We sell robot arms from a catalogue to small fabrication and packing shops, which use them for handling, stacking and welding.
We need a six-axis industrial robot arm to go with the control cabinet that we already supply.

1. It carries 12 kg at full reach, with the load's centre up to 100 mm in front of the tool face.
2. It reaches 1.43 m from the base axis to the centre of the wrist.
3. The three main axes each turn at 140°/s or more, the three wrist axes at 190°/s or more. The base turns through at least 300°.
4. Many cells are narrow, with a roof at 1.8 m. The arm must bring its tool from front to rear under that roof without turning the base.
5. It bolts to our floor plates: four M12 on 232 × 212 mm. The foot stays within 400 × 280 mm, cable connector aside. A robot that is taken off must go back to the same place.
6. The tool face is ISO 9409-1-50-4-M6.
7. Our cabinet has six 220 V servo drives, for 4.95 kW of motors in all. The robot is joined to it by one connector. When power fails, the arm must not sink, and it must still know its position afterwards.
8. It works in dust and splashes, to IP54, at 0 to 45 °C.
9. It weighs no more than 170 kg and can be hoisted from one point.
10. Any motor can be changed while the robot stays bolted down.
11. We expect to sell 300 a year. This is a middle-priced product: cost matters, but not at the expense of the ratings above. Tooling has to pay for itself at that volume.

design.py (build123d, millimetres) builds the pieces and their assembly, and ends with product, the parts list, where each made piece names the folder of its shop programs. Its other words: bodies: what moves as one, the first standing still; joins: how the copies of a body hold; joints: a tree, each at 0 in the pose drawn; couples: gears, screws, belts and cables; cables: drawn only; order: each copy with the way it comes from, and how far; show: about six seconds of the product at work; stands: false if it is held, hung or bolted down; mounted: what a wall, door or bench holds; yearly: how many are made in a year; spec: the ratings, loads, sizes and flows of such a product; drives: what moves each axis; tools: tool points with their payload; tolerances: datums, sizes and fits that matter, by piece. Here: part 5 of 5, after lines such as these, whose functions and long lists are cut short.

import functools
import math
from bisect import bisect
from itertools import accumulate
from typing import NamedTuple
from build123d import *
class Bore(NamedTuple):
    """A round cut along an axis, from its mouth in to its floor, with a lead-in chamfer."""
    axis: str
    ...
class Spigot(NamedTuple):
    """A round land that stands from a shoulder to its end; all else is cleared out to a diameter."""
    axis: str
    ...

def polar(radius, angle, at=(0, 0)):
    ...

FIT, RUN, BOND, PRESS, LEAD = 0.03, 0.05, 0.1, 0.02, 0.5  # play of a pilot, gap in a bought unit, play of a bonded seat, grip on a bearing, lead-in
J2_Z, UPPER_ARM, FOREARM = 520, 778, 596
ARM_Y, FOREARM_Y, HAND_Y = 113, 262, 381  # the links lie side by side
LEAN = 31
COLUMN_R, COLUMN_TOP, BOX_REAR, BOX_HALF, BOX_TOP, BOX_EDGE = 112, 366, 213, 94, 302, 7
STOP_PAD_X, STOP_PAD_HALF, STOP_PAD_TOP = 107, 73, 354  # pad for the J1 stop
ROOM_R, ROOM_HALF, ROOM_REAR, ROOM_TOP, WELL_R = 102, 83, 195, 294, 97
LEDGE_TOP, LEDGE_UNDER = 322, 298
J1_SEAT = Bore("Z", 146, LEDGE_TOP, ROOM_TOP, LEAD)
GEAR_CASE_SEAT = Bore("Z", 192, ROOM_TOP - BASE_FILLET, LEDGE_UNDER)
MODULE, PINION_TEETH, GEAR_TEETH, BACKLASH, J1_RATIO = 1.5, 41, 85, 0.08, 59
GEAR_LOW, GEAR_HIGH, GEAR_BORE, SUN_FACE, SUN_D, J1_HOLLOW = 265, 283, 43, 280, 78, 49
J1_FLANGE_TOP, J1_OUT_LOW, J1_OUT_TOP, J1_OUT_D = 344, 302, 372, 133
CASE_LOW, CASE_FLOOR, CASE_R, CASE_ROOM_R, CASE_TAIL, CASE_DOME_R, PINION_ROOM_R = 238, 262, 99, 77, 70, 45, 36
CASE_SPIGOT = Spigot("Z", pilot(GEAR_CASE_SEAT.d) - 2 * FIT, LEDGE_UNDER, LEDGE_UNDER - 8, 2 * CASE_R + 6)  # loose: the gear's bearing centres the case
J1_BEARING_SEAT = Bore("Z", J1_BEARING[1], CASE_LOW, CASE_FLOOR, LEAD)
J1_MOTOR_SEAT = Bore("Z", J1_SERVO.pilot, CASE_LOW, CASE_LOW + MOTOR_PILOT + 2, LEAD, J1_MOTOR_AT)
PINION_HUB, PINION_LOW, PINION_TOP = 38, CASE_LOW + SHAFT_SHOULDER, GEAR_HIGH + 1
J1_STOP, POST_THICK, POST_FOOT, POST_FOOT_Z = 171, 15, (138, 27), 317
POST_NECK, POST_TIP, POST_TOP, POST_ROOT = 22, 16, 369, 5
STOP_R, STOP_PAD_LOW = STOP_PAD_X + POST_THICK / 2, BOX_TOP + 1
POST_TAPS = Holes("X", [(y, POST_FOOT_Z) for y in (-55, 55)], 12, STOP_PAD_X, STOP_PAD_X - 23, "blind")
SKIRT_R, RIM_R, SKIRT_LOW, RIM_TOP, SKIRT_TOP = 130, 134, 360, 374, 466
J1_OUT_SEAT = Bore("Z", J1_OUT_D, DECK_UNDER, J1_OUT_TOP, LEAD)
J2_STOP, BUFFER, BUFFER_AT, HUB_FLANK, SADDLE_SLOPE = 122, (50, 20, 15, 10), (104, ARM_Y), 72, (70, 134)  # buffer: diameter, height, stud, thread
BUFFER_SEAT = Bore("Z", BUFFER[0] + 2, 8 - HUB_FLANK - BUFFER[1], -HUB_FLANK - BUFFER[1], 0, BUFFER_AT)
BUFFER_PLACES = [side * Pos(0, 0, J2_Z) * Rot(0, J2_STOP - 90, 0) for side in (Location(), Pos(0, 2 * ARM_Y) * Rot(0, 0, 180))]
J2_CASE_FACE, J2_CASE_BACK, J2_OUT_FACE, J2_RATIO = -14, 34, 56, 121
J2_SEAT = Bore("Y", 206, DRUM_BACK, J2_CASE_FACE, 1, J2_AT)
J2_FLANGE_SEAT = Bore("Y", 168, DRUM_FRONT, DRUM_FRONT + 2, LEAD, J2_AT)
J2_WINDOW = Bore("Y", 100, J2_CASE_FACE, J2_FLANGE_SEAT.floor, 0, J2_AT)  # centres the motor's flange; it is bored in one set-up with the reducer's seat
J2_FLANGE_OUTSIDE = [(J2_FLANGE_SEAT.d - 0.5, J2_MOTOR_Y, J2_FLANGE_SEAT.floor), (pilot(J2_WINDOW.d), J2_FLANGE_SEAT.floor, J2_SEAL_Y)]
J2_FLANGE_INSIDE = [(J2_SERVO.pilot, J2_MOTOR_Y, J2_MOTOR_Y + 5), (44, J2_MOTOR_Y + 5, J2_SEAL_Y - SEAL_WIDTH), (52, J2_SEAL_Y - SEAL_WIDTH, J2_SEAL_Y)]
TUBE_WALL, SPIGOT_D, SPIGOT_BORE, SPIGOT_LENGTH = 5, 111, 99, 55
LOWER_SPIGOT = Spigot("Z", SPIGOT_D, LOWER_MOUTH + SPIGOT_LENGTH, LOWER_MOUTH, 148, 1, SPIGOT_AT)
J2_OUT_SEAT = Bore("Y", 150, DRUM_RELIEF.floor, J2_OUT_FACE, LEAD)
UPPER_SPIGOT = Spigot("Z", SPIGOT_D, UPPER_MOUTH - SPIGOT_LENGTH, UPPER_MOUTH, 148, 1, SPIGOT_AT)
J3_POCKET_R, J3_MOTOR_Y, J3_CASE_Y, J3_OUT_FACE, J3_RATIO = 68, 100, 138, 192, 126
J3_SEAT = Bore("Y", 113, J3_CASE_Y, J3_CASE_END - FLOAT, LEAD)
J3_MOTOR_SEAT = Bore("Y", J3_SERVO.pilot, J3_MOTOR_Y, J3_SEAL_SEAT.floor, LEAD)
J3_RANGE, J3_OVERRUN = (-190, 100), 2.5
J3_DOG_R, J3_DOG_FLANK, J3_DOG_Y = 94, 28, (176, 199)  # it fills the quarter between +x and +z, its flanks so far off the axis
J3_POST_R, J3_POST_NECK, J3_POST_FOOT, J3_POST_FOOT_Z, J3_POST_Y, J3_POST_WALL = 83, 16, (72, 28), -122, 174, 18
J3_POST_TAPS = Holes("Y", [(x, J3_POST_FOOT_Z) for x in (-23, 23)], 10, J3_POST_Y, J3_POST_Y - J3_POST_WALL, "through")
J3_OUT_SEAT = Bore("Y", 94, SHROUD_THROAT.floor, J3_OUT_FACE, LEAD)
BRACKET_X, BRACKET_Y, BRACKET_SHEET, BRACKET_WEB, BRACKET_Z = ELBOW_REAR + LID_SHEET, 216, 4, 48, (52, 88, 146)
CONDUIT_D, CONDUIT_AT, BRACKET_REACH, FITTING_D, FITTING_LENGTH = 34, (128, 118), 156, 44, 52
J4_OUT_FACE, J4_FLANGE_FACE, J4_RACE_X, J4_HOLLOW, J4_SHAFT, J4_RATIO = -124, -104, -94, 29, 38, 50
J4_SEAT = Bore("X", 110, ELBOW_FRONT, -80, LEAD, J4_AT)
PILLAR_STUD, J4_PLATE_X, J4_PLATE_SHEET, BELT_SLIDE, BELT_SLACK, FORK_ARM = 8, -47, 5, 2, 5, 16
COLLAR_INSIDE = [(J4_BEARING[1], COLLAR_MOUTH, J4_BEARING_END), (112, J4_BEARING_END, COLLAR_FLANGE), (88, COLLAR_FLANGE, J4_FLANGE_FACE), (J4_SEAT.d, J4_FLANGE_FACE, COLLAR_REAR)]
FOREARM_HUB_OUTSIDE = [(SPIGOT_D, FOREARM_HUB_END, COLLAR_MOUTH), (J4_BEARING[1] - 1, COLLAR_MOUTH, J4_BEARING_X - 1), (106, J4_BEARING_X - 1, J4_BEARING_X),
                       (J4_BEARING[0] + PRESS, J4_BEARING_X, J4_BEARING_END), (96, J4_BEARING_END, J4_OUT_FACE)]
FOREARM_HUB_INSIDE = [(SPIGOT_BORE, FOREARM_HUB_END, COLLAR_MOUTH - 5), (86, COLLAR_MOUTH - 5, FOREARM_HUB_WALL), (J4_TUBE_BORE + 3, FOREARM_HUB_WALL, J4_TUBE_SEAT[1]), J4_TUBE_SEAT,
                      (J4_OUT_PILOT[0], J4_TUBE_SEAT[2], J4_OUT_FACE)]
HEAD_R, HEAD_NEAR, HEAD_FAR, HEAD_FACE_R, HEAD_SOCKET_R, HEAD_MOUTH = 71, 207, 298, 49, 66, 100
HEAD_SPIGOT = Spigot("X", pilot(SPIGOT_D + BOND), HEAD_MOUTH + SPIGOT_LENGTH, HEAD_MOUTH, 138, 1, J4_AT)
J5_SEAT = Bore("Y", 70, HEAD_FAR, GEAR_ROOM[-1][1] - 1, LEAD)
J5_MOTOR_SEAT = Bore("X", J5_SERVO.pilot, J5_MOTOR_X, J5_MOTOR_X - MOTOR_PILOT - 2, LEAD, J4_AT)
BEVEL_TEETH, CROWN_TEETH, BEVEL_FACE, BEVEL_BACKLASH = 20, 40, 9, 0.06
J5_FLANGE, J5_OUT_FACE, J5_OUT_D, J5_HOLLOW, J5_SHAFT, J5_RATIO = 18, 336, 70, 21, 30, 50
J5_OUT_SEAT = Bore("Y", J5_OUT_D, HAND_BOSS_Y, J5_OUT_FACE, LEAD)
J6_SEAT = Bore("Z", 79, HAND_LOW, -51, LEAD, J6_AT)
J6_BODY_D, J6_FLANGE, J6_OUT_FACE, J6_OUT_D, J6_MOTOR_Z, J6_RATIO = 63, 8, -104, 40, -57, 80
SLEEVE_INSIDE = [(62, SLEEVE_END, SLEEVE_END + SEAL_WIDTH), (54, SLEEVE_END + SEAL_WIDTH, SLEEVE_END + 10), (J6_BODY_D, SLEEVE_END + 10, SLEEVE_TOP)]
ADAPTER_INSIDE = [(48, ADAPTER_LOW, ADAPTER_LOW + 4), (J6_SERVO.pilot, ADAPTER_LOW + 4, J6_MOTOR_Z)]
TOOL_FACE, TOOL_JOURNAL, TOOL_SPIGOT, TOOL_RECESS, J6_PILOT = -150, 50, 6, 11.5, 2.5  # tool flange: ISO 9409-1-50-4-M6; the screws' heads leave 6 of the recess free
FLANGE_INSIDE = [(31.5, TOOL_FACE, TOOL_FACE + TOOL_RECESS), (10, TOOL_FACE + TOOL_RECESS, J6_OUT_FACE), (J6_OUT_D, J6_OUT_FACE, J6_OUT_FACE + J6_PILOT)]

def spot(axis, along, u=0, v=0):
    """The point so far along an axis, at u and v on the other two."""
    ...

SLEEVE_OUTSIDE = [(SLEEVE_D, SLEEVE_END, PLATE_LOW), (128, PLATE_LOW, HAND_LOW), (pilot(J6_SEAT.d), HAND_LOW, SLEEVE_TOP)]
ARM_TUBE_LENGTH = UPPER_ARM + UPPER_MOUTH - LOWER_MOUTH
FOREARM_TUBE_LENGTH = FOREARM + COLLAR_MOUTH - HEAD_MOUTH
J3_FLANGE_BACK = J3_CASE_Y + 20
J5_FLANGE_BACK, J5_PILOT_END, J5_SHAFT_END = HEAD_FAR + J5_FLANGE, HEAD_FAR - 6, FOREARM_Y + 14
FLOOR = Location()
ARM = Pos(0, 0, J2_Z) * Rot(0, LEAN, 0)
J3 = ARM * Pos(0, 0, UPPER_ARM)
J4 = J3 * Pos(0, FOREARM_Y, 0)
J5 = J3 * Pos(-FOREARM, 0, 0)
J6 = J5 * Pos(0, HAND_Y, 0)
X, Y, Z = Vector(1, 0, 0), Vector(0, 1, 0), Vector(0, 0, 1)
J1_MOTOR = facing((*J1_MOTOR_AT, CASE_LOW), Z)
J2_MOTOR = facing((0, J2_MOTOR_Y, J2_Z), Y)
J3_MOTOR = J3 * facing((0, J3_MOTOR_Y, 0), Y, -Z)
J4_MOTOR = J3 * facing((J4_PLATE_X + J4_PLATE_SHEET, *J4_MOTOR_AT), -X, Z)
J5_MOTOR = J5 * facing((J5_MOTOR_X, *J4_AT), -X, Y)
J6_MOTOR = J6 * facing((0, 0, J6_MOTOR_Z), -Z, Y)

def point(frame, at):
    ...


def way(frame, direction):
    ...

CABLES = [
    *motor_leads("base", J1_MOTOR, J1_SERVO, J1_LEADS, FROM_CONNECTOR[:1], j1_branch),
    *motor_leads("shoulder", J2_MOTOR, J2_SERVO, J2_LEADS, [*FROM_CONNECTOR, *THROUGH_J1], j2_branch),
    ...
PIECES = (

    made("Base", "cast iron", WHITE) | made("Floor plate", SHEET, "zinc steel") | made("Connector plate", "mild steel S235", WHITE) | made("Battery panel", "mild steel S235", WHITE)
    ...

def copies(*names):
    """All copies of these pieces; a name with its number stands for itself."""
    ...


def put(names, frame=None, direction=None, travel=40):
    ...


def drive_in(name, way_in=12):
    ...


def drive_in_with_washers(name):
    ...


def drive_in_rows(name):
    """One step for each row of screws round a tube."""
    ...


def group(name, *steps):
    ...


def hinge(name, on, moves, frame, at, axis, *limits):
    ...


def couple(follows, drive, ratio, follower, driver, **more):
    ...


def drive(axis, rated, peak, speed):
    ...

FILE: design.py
def fits(*seats, face=None, true=(), position=None, grade=7):
    """The round faces that centre a reducer, a motor, a bearing or a link: bores to H, spigots to h.

    face: a point on the face where the piece seats. That and the first seat are the datums, to which the seats under true stand within position.
    """
    def feature(s):
        start, end, size = (s.end, s.shoulder, "h") if isinstance(s, Spigot) else (s.mouth, s.floor, "H")
        return {"at": list(spot(s.axis, (start + end) / 2, s.at[0] + s.d / 2, s.at[1])), "size": f"{size}{grade}", "ra": 1.6}
    datums = {"datums": [list(face), feature(seats[0])["at"]]} if face else {}
    return {"general": "ISO 2768-mK", **datums, "features": [*map(feature, seats), *(feature(s) | {"position": position} for s in true)]}


def sockets(length):
    return [Bore("Z", SPIGOT_D + BOND, end, end + way * SPIGOT_LENGTH) for end, way in ((0, 1), (length, -1))]


ORDER = [
    put("Base"),
    group("J1 reducer", put("J1 reducer case, J1 reducer output, J1 reducer sun"), put("J1 case O-ring", FLOOR, -Z, 60), put("J1 output O-ring", FLOOR, Z, 10), put("Large dowel-1", FLOOR, Z, 15)),
    put("@J1 reducer", FLOOR, Z, 100), drive_in("J1 case screw"), put("J1 cable tube", FLOOR, Z, 150),
    group("shoulder", put("Shoulder"), put("J1 tube O-ring", FLOOR, -Z, 20), *(put(f"J2 stop buffer-{k}", place, Z, 20) for k, place in enumerate(BUFFER_PLACES, 1)),
          drive_in("Jacking hole plug"), drive_in("J1 outlet plug"), put("Gland-1", FLOOR, -Y, 100), put("J2 gland insert", FLOOR, -Y, 100)),
    put("@shoulder", FLOOR, Z), drive_in("J1 output screw"), put("Stop post", FLOOR, X, 40), drive_in("Stop post screw"),
    put("Centre gear", FLOOR, -Z, 300), drive_in("Centre gear screw"),  # from below, with the base on a stand or on its side
    put("Gear bearing inner, Gear bearing outer", FLOOR, -Z, 280),  # warmed, onto the journal
    group("gear case", put("Gear case"), put("Gear case O-ring", FLOOR, Z, 10), put("J1 tube seal", FLOOR, -Z, 15), put("Motor O-ring-1", FLOOR, -Z, 10)),
    put("@gear case", FLOOR, -Z, 310), drive_in("Gear case screw"), put("Grease nipple", FLOOR, Y, 30),
    group("J1 drive", put("J1 motor, J1 rotor"), put("J1 pinion", FLOOR, Z, 45), drive_in("Pinion set screw")),
    {"put": ["@J1 drive"], "path": [[0, 0, CASE_LOW - PINION_TOP - 4], [BOX_REAR + 20, 0, 0]]},  # by the rear window, as it is changed in service
    put("J1 motor sleeve", FLOOR, -Z, CASE_LOW), drive_in("J1 motor screw", 100),
    group("J2 reducer", put("J2 reducer case, J2 reducer output"), put("J2 case O-ring", FLOOR, -Y, 10), put("J2 output O-ring", FLOOR, Y, 10), put("Large dowel-2", FLOOR, Y, 15)),
    put("@J2 reducer", FLOOR, Y, 160), *drive_in_with_washers("J2 case screw"),
    group("J2 flange", put("J2 motor flange"), put("Lip seal 40", FLOOR, Y, 15), put("Motor O-ring-2", FLOOR, -Y, 10), drive_in("J2 inlet plug")),
    put("J2 flange O-ring, Grease way O-ring", FLOOR, -Y, 130), put("@J2 flange", FLOOR, -Y, 130), drive_in("J2 flange screw"),
    group("J2 drive", put("J2 motor, J2 rotor"), put("J2 input gear", FLOOR, Y, 60), put("Seal washer-1", FLOOR, Y, 15), drive_in("J2 gear screw")),
    put("@J2 drive", FLOOR, -Y, 200), drive_in("J2 motor screw"),
    group("upper arm", put("Lower hub"), put("Arm tube", ARM, Z, 70), put("Upper hub", ARM, Z, 70), drive_in("Arm cross screw"), put("Grommet", ARM, Z, 18),
          put("Lip seal 30", FLOOR, Y, 80), put("J3 case O-ring", FLOOR, Y, 70), put("J3 motor O-ring", FLOOR, -Y, 70), put("J3 stop post", FLOOR, Y, 20), drive_in("J3 post screw"),
          drive_in("J2 outlet plug"), drive_in("J3 inlet plug"), drive_in("Crown plug"), put("Conduit fitting-1", FLOOR, -Y)),
    put("@upper arm", FLOOR, Y, 120), *drive_in_with_washers("J2 output screw"),
    group("hub cover", put("Hub cover"), put("Pipe guide", FLOOR, Y, 15)), put("@hub cover", FLOOR, Y), drive_in("Hub cover screw"),
    group("pipe", put("Cable pipe"), put("Pipe flange", FLOOR, -Y, 25), put("V-ring", FLOOR, -Y, 50), put("Pipe bush", FLOOR, -Y, 15)), put("@pipe", FLOOR, Y, 70), drive_in("Pipe screw"),
    group("J3 reducer", put("J3 reducer case, J3 reducer output"), put("Large dowel-3", FLOOR, Y, 15)), put("@J3 reducer", FLOOR, Y, 70), drive_in("J3 case screw"),
    group("J3 drive", put("J3 motor, J3 rotor"), put("J3 input gear", FLOOR, Y), put("Seal washer-2", FLOOR, Y, 20), drive_in("J3 gear screw")),
    put("@J3 drive", FLOOR, -Y, 150), drive_in("J3 motor screw", 170),
    group("elbow", put("Elbow housing"), put("End cap", FLOOR, -Y, 80), put("J3 output O-ring", FLOOR, -Y, 60), drive_in("J3 outlet plug"), drive_in("Eye plug")),
    put("@elbow", FLOOR, Y, 70), *drive_in_with_washers("J3 output screw"),
    group("J4 reducer", put("J4 reducer case, J4 reducer output, J4 wave generator"), put("Large pulley", J4, X, 25), drive_in("Large pulley set screw")),
    put("@J4 reducer", J4, -X, 60), put("Collar", J4, -X, 45), drive_in("J4 case screw", 80), put("J4 cable tube", J4, -X, 160),
    group("forearm", put("Forearm hub"), put("Small dowel-1", J4, X, 15), put("Forearm tube", J5, -X, 70), drive_in("Forearm cross screw"), put("J4 bearing inner, J4 bearing outer", J4, X, 70),  # warmed, onto the journal
          put("Wrist clip pillar", FLOOR, Y, 130), put("Wrist clip", FLOOR, Y, 130), drive_in("Wrist clip screw", 120)),
    put("@forearm", J4, -X, 80), drive_in("J4 output screw", FOREARM_TUBE_LENGTH + SPIGOT_LENGTH), put("Motor pillar", J4, X, 175), put("Belt", J4, X, 170),
    group("J4 drive", put("J4 motor, J4 rotor"), put("J4 motor plate", J4, -X), drive_in("J4 motor screw"), put("Small pulley", J4, -X, 30), drive_in("Small pulley set screw")),
    {"put": ["@J4 drive"], "path": [[0, -BELT_SLACK, 0], [170 * v for v in way(J4, X)]]}, *drive_in_with_washers("Motor plate screw"), put("Holder pillar", J4, X, 175),
    group("lead holder", put("Lead holder"), put("Gland-2", J4, X, 20), put("Gland locknut", J4, -X, 15), put("Holder insert", J4, X, 25)), put("@lead holder", J4, X, 130), drive_in("Holder screw", 120),
    group("J5 drive", put("J5 motor, J5 rotor"), put("Pinion shim", J5, -X), put("Bevel pinion", J5, -X), drive_in("Bevel set screw")),
    group("J5 reducer", put("J5 reducer case, J5 reducer output, J5 wave generator"), put("J5 case O-ring", FLOOR, -Y, 30),
          put("Crown shim", FLOOR, -Y, 25), put("Crown gear", FLOOR, -Y, 25), drive_in("Crown set screw")),
    group("wrist", put("Wrist head"), put("Head pin", FLOOR, Y, 20), put("Lip seal 20", FLOOR, Y, 100), drive_in("J5 grease plug", 35), put("J5 motor O-ring", J5, X, 100),
          put("@J5 drive", J5, X, 140), drive_in("J5 motor screw"), put("@J5 reducer", FLOOR, Y, 70), drive_in("J5 case screw"),  # the shims are tried here, on the bench
          put("J5 cable tube", FLOOR, Y, 110), put("J5 tube bush", FLOOR, -Y)),
    put("@wrist", J5, -X, 90), *drive_in_rows("Wrist head screw"),
    group("hand", put("Hand"), put("Small dowel-2", FLOOR, -Y, 25), put("J5 tube O-ring", FLOOR, -Y, 25), put("J5 output O-ring", FLOOR, -Y, 25)), put("@hand", FLOOR, Y, 30), drive_in("J5 output screw"), put("Hand insert", FLOOR, Y, 100),
    group("adapter", put("J6 adapter"), put("J6 motor O-ring", J6, Z, 10), put("J6 case O-ring", J6, -Z, 10)),
    group("J6 drive", put("J6 motor, J6 rotor"), put("@adapter", J6, -Z), drive_in("J6 motor screw"), put("J6 wave generator", J6, -Z, 30), drive_in("J6 set screw", 40),
          put("Adapter plug", J6, -Y, 15)),
    group("J6 module", put("J6 sleeve"), put("Lip seal 50", J6, -Z, 15), put("J6 reducer case, J6 reducer output", J6, Z), put("Small dowel-3", J6, -Z), put("@J6 drive", J6, Z), drive_in("J6 case screw"),
          put("Tool flange", J6, -Z), drive_in("Tool flange screw")),
    put("@J6 module", J6, -Z, 140), drive_in("Sleeve screw"), put("Hatch cover", FLOOR, Y, 30), *drive_in_rows("Hatch screw"),
    put("Round cover-2", FLOOR, Y, 15), drive_in("Hand cover screw"), put("Round cover-1", FLOOR, -Y, 15), drive_in("Wrist cover screw"),
    put("Elbow cover", FLOOR, Y, 15), drive_in("Elbow cover screw"),
    group("lid", put("Elbow lid"), put("Elbow connector", J4, X, 20), put("Locknut-1", J4, -X, 25), put("Elbow plug", J4, -X, 15)), put("@lid", J4, X, 60), drive_in("Lid screw"),
    put("Conduit bracket", J4, X, 70), drive_in("Bracket screw"), put("Conduit fitting-2", FLOOR, -Y, 20), put("Locknut-2", FLOOR, Y, 50), put("Conduit insert", FLOOR, Y, 50),
    put("Earth lug", FLOOR, -Y, 20), drive_in("Earth screw"), group("strap", put("Battery strap"), put("Cell pad", FLOOR, Y, 20)),
    group("battery panel", put("Battery panel"), put("Standoff", FLOOR, -Y, 10), put("Battery board", FLOOR, -Y, 10), drive_in("Board screw"),
          put("Encoder cell-1", FLOOR, -Y, 10), put("Encoder cell-2", FLOOR, -Y, 10), put("@strap", FLOOR, -Y, 20), drive_in("Strap screw")),
    put("@battery panel", FLOOR, Y), drive_in("Battery panel screw"),
    group("connector plate", put("Connector plate"), put("Clip pillar", FLOOR, -X, 10), put("Harness clip", FLOOR, -X, 10), drive_in("Clip screw")),
    put("@connector plate", FLOOR, X, 60), drive_in("Connector plate screw"), put("Connector", FLOOR, X, 20), drive_in("Connector screw"),
    put("Floor plate", FLOOR, -Z, 15), drive_in("Floor plate screw"),
]

product = {
    "name": "Six-axis industrial robot arm",
    "yearly": 300,
    "pieces": PIECES,
    "bodies": {  # the belt is listed with the elbow, though it runs round its pulleys
        "base": copies("Base"),
        "shoulder": copies("Shoulder", "J1 reducer output", "J1 output O-ring", "J1 output screw", "Large dowel-1", "J1 outlet plug", "J1 cable tube", "J1 tube O-ring", "J2 stop buffer", "Gland-1",
                           "J2 gland insert", "Cable pipe", "Pipe flange", "Pipe bush", "Pipe screw", "V-ring", "Grease way O-ring",
                           "J2 reducer case", "J2 case O-ring", "J2 case screw", "J2 case washer", "Jacking hole plug", "J2 motor flange", "J2 flange screw", "J2 inlet plug", "Lip seal 40",
                           "J2 flange O-ring", "J2 motor", "Motor O-ring-2", "J2 motor screw"),
        "upper arm": copies("Lower hub", "Arm tube", "Upper hub", "Arm cross screw", "J2 reducer output", "J2 output O-ring", "J2 output screw", "J2 output washer", "Large dowel-2", "J2 outlet plug",
                            "Hub cover", "Hub cover screw", "Pipe guide", "Grommet", "Conduit fitting-1", "Crown plug", "J3 stop post", "J3 post screw",
                            "J3 reducer case", "J3 case O-ring", "J3 case screw", "Lip seal 30", "J3 inlet plug", "J3 motor", "J3 motor O-ring", "J3 motor screw"),
        "elbow": copies("Elbow housing", "J3 reducer output", "J3 output O-ring", "J3 output screw", "J3 output washer", "Large dowel-3", "End cap", "J3 outlet plug",
                        "Elbow cover", "Elbow cover screw", "Elbow lid", "Lid screw", "Elbow connector", "Elbow plug", "Locknut", "Conduit bracket", "Bracket screw", "Conduit fitting-2", "Conduit insert",
                        "J4 reducer case", "J4 case screw", "Belt", "Motor pillar", "J4 motor plate", "Motor plate screw", "Motor plate washer", "J4 motor", "J4 motor screw", "Eye plug",
                        "Collar", "J4 bearing outer", "Holder pillar", "Lead holder", "Holder screw", "Gland-2", "Gland locknut", "Holder insert"),
        "forearm": copies("Forearm hub", "Forearm tube", "Wrist head", "Forearm cross screw", "Hatch cover", "Hatch screw", "J4 reducer output", "J4 output screw", "Small dowel-1", "J4 cable tube",
                          "J4 bearing inner", "Wrist clip pillar", "Wrist clip", "Wrist clip screw", "Head pin", "Wrist head screw",
                          "Round cover-1", "Wrist cover screw", "J5 motor", "J5 motor O-ring", "J5 motor screw", "J5 reducer case", "J5 case O-ring", "J5 case screw", "Lip seal 20", "J5 grease plug"),
        "hand": copies("Hand", "J5 reducer output", "J5 output screw", "Small dowel-2", "J5 cable tube", "J5 tube O-ring", "Round cover-2", "Hand cover screw", "J6 sleeve", "Sleeve screw", "Lip seal 50",
                       "J6 adapter", "J6 motor O-ring", "J6 case O-ring", "J6 reducer case", "J6 case screw", "J6 motor", "J6 motor screw", "Adapter plug", "J5 output O-ring", "J5 tube bush", "Hand insert"),
        "flange": copies("Tool flange", "Tool flange screw", "Small dowel-3", "J6 reducer output"),
        "centre gear": copies("Centre gear", "Centre gear screw", "J1 reducer sun", "Gear bearing inner"),
        "J1 rotor": copies("J1 rotor", "J1 pinion", "Pinion set screw"),
        "J2 rotor": copies("J2 rotor", "J2 input gear", "Seal washer-1", "J2 gear screw"),
        "J3 rotor": copies("J3 rotor", "J3 input gear", "Seal washer-2", "J3 gear screw"),
        "J4 input": copies("J4 wave generator", "Large pulley", "Large pulley set screw"),
        "J4 rotor": copies("J4 rotor", "Small pulley", "Small pulley set screw"),
        "J5 input": copies("J5 wave generator", "Crown gear", "Crown shim", "Crown set screw"),
        "J5 rotor": copies("J5 rotor", "Bevel pinion", "Pinion shim", "Bevel set screw"),
        "J6 rotor": copies("J6 rotor", "J6 wave generator", "J6 set screw"),
    },
    "joins": [
        *([*copies(a, b), "glue"] for a, b in (("Arm tube", "Lower hub"), ("Arm tube", "Upper hub"), ("Forearm tube", "Forearm hub"), ("Cell pad", "Battery strap"))),
        *([*copies(a, b), "press"] for a, b in (("Gear bearing inner", "Centre gear"), ("J1 tube seal", "Gear case"), ("Lip seal 40", "J2 motor flange"), ("Lip seal 30", "Upper hub"),
                                                ("Lip seal 20", "Wrist head"), ("Lip seal 50", "J6 sleeve"), ("End cap", "Elbow housing"), ("Pipe guide", "Hub cover"), ("V-ring", "Cable pipe"),
                                                ("Grommet", "Upper hub"), ("J2 gland insert", "Gland-1"), ("Conduit insert", "Conduit fitting-2"), ("Pipe bush", "Cable pipe"), ("Adapter plug", "J6 adapter"),
                                                ("J4 bearing inner", "Forearm hub"), ("Holder insert", "Gland-2"), ("Head pin", "Wrist head"), ("J5 tube bush", "J5 cable tube"),
                                                ("Hand insert", "Hand"), ("Hand insert", "J5 cable tube"))),
        *([f"Large dowel-{k}", f"J{k} reducer output-1", "press"] for k in (1, 2, 3)),
        *([f"Small dowel-{k}", seat, "press"] for k, seat in enumerate(copies("Forearm hub", "Hand", "J6 reducer output"), 1)),
        [*copies("Pipe flange", "Cable pipe"), "weld"],  # a TIG fillet on the outer side, in a jig
    ],
    "joints": [  # J1 to J3 end at stops just past their ranges; the ranges of J4 to J6 are limits in the controller; all are estimates
        hinge("J1", "base", "shoulder", FLOOR, (0, 0, J1_FLANGE_TOP), Z, -170, 170),
        hinge("J2", "shoulder", "upper arm", ARM, (0, J2_CASE_BACK, 0), Y, -120 - LEAN, 120 - LEAN),
        hinge("J3", "upper arm", "elbow", J3, (0, J3_FLANGE_BACK, 0), Y, *J3_RANGE),
        hinge("J4", "elbow", "forearm", J4, (J4_RACE_X, 0, 0), -X, -170, 170),
        hinge("J5", "forearm", "hand", J5, (0, J5_FLANGE_BACK - 8, 0), Y, 90 - 150, 90 + 150),
        hinge("J6", "hand", "flange", J6, (0, 0, J6_OUT_FACE + 10), -Z, -360, 360),
        hinge("centre gear", "base", "centre gear", FLOOR, (0, 0, GEAR_LOW), Z),
        hinge("J1 rotor", "base", "J1 rotor", J1_MOTOR, (0, 0, 0), Z),
        hinge("J2 rotor", "shoulder", "J2 rotor", J2_MOTOR, (0, 0, 0), Z),
        hinge("J3 rotor", "upper arm", "J3 rotor", J3_MOTOR, (0, 0, 0), Z),
        hinge("J4 input", "elbow", "J4 input", J4, (J4_FLANGE_FACE, 0, 0), -X),
        hinge("J4 rotor", "elbow", "J4 rotor", J4_MOTOR, (0, 0, 0), Z),
        hinge("J5 input", "forearm", "J5 input", J5, (0, J5_FLANGE_BACK, 0), Y),
        hinge("J5 rotor", "forearm", "J5 rotor", J5_MOTOR, (0, 0, 0), Z),
        hinge("J6 rotor", "hand", "J6 rotor", J6_MOTOR, (0, 0, 0), Z),
    ],
    "couples": [
        couple("centre gear", "J1", -J1_RATIO, "J1 reducer sun", "J1 reducer output", unit=True),
        couple("J1 rotor", "centre gear", -GEAR_TEETH / PINION_TEETH, "J1 pinion", "Centre gear"),
        couple("J2 rotor", "J2", J2_RATIO, "J2 input gear", "J2 reducer output", unit=True),
        couple("J3 rotor", "J3", J3_RATIO, "J3 input gear", "J3 reducer output", unit=True),
        couple("J4 input", "J4", J4_RATIO + 1, "J4 wave generator", "J4 reducer output", unit=True),
        {"follows": "J4 rotor", "drive": "J4 input", "between": copies("Small pulley", "Large pulley"), "belt": "Belt-1"},
        couple("J5 input", "J5", J5_RATIO + 1, "J5 wave generator", "J5 reducer output", unit=True),
        couple("J5 rotor", "J5 input", CROWN_TEETH / BEVEL_TEETH, "Bevel pinion", "Crown gear"),
        couple("J6 rotor", "J6", -J6_RATIO, "J6 wave generator", "J6 reducer output", unit=True),
    ],
    # Torques are the lesser of what motor and reducer give, but J3's peak is the controller's limit (its stop holds the 720 N m of the drive's whole current); speeds keep the motors under 4500 rpm.
    # J2's peak tilts the J1 bearing with 1510 of its 1850 N m.
    "drives": [drive("J1", 412, 1030, 200), drive("J2", 620, 1500, 185), drive("J3", 240, 420, 155), drive("J4", 51, 127, 265), drive("J5", 33, 73, 210), drive("J6", 16, 48, 260)],
    "tools": [{"on": "Tool flange-1", "at": point(J6, Vector(0, 0, TOOL_FACE)), "payload_kg": 12}],
    "cables": CABLES,
    "order": ORDER,
    "show": [
        {"move": {"J1": 35, "J2": -66, "J3": 8, "J4": 0, "J5": 58, "J6": 0}, "seconds": 1.3},
        {"move": {"J2": -40, "J3": 20, "J5": 20, "J6": 180}, "seconds": 0.8},
        {"move": {"J1": -140, "J2": -62, "J3": 5, "J4": 60, "J5": 57, "J6": -90}, "seconds": 1.6},
        {"move": {"J1": -60, "J2": -31, "J3": -150, "J4": 0, "J5": 40, "J6": 90}, "seconds": 1.4},
        {"move": {"J1": 0, "J2": 0, "J3": 0, "J4": 0, "J5": 0, "J6": 0}, "seconds": 1.4},
    ],

    "tolerances": {
        "Base": fits(J1_SEAT, face=(80, 0, LEDGE_TOP), true=[GEAR_CASE_SEAT._replace(mouth=ROOM_TOP)], position=0.04),
        "Gear case": fits(J1_BEARING_SEAT, face=(-60, 0, CASE_LOW), true=[J1_MOTOR_SEAT, CASE_SPIGOT], position=0.05),
        "Shoulder": fits(J2_SEAT, J1_OUT_SEAT, face=(0, J2_CASE_FACE, J2_Z + 80), true=[J2_WINDOW], position=0.03),
        "J2 motor flange": fits(Spigot("Y", *J2_FLANGE_OUTSIDE[1], 0), face=(65, J2_FLANGE_SEAT.floor, 0), true=[Bore("Y", *J2_FLANGE_INSIDE[0])], position=0.03),
        "Lower hub": fits(J2_OUT_SEAT, LOWER_SPIGOT), "Arm tube": fits(*sockets(ARM_TUBE_LENGTH)),
        "Upper hub": fits(J3_SEAT, UPPER_SPIGOT, face=(68, J3_CASE_Y, 0), true=[J3_MOTOR_SEAT], position=0.025),
        "Elbow housing": fits(J3_OUT_SEAT, J4_SEAT),
        "Collar": fits(Bore("X", *COLLAR_INSIDE[-1]), face=(J4_FLANGE_FACE, 50, 0), true=[Bore("X", *COLLAR_INSIDE[0])], position=0.03, grade=6),
        "Forearm hub": fits(Bore("X", *FOREARM_HUB_INSIDE[-1]), Spigot("X", *FOREARM_HUB_OUTSIDE[0], 0), face=(J4_OUT_FACE, 45, 0), true=[Spigot("X", *FOREARM_HUB_OUTSIDE[3], 0)], position=0.025, grade=6),
        "Forearm tube": fits(*sockets(FOREARM_TUBE_LENGTH)), "Wrist head": fits(J5_SEAT, HEAD_SPIGOT, face=(42, HEAD_FAR, 0), true=[J5_MOTOR_SEAT], position=0.05), "Hand": fits(J5_OUT_SEAT, J6_SEAT),
        "J6 sleeve": fits(Spigot("Z", *SLEEVE_OUTSIDE[2], 0), Bore("Z", *SLEEVE_INSIDE[2])), "J6 adapter": fits(*(Bore("Z", *step) for step in ADAPTER_INSIDE)),
        "Tool flange": fits(Bore("Z", *FLANGE_INSIDE[0]), Bore("Z", *FLANGE_INSIDE[2])),
    },
    "stands": False,
    "mounted": ["Base-1"],
    "spec": {"grams": 150000, "volts": 220, "watts": 4950, "celsius": [0, 45],
             "ip": 54,  # covers, plates, the pipe's flange and the nipple's hole are closed with a film of sealant, which isn't drawn
             "mates": [["Tool flange-1", "PCD 50"]],
             "loads": [{"on": "Tool flange-1", "newtons": 118, "way": [0, 0, -1]},  # the payload
                       {"on": "Stop post-1", "newtons": 9000, "way": [0, 1, 0], "at": [STOP_R, -POST_TIP / 2, SKIRT_LOW + 2]},  # J1's peak torque against its stop
                       {"on": "Base-1", "newtons": 29000, "way": [0, 1, 0], "at": [STOP_PAD_X, *POST_TAPS.points[0]]},  # a crash that bends the post
                       {"on": "Shoulder-1", "newtons": 29000, "way": [0, -1, 0], "at": [*polar(POST_TIP / 2, J1_STOP + 90, polar(STOP_R, J1_STOP)), SKIRT_LOW + 5]},
                       {"on": "Shoulder-1", "newtons": 18500, "way": way(BUFFER_PLACES[0], -Z), "at": point(BUFFER_PLACES[0], Vector(BUFFER_AT[0] - 12, ARM_Y, BUFFER_SEAT.floor))},  # J2's peak, with the arm's weight
                       {"on": "J3 stop post-1", "newtons": 10000, "way": way(J3, -X), "at": point(J3, Vector(J3_POST_NECK / 2 + 1, J3_POST_Y + POST_THICK / 2, -J3_POST_R - 5))},  # J3's peak current, with the forearm's weight
                       {"on": "Upper hub-1", "newtons": 30000, "way": way(J3, -X), "at": point(J3, spot("Y", J3_POST_Y, *J3_POST_TAPS.points[0]))},  # a crash that bends that post
                       {"on": "Elbow housing-1", "newtons": 30000, "way": way(J3, Z), "at": point(J3, Vector(J3_POST_R, J3_POST_Y + POST_THICK / 2, J3_DOG_FLANK))},
                       {"on": "Conduit bracket-1", "newtons": 200, "way": way(J3, -X), "at": point(J3, spot("Y", BRACKET_Y, CONDUIT_AT[0], BRACKET_Z[2] - 6))}]},  # a hand on the loop
}
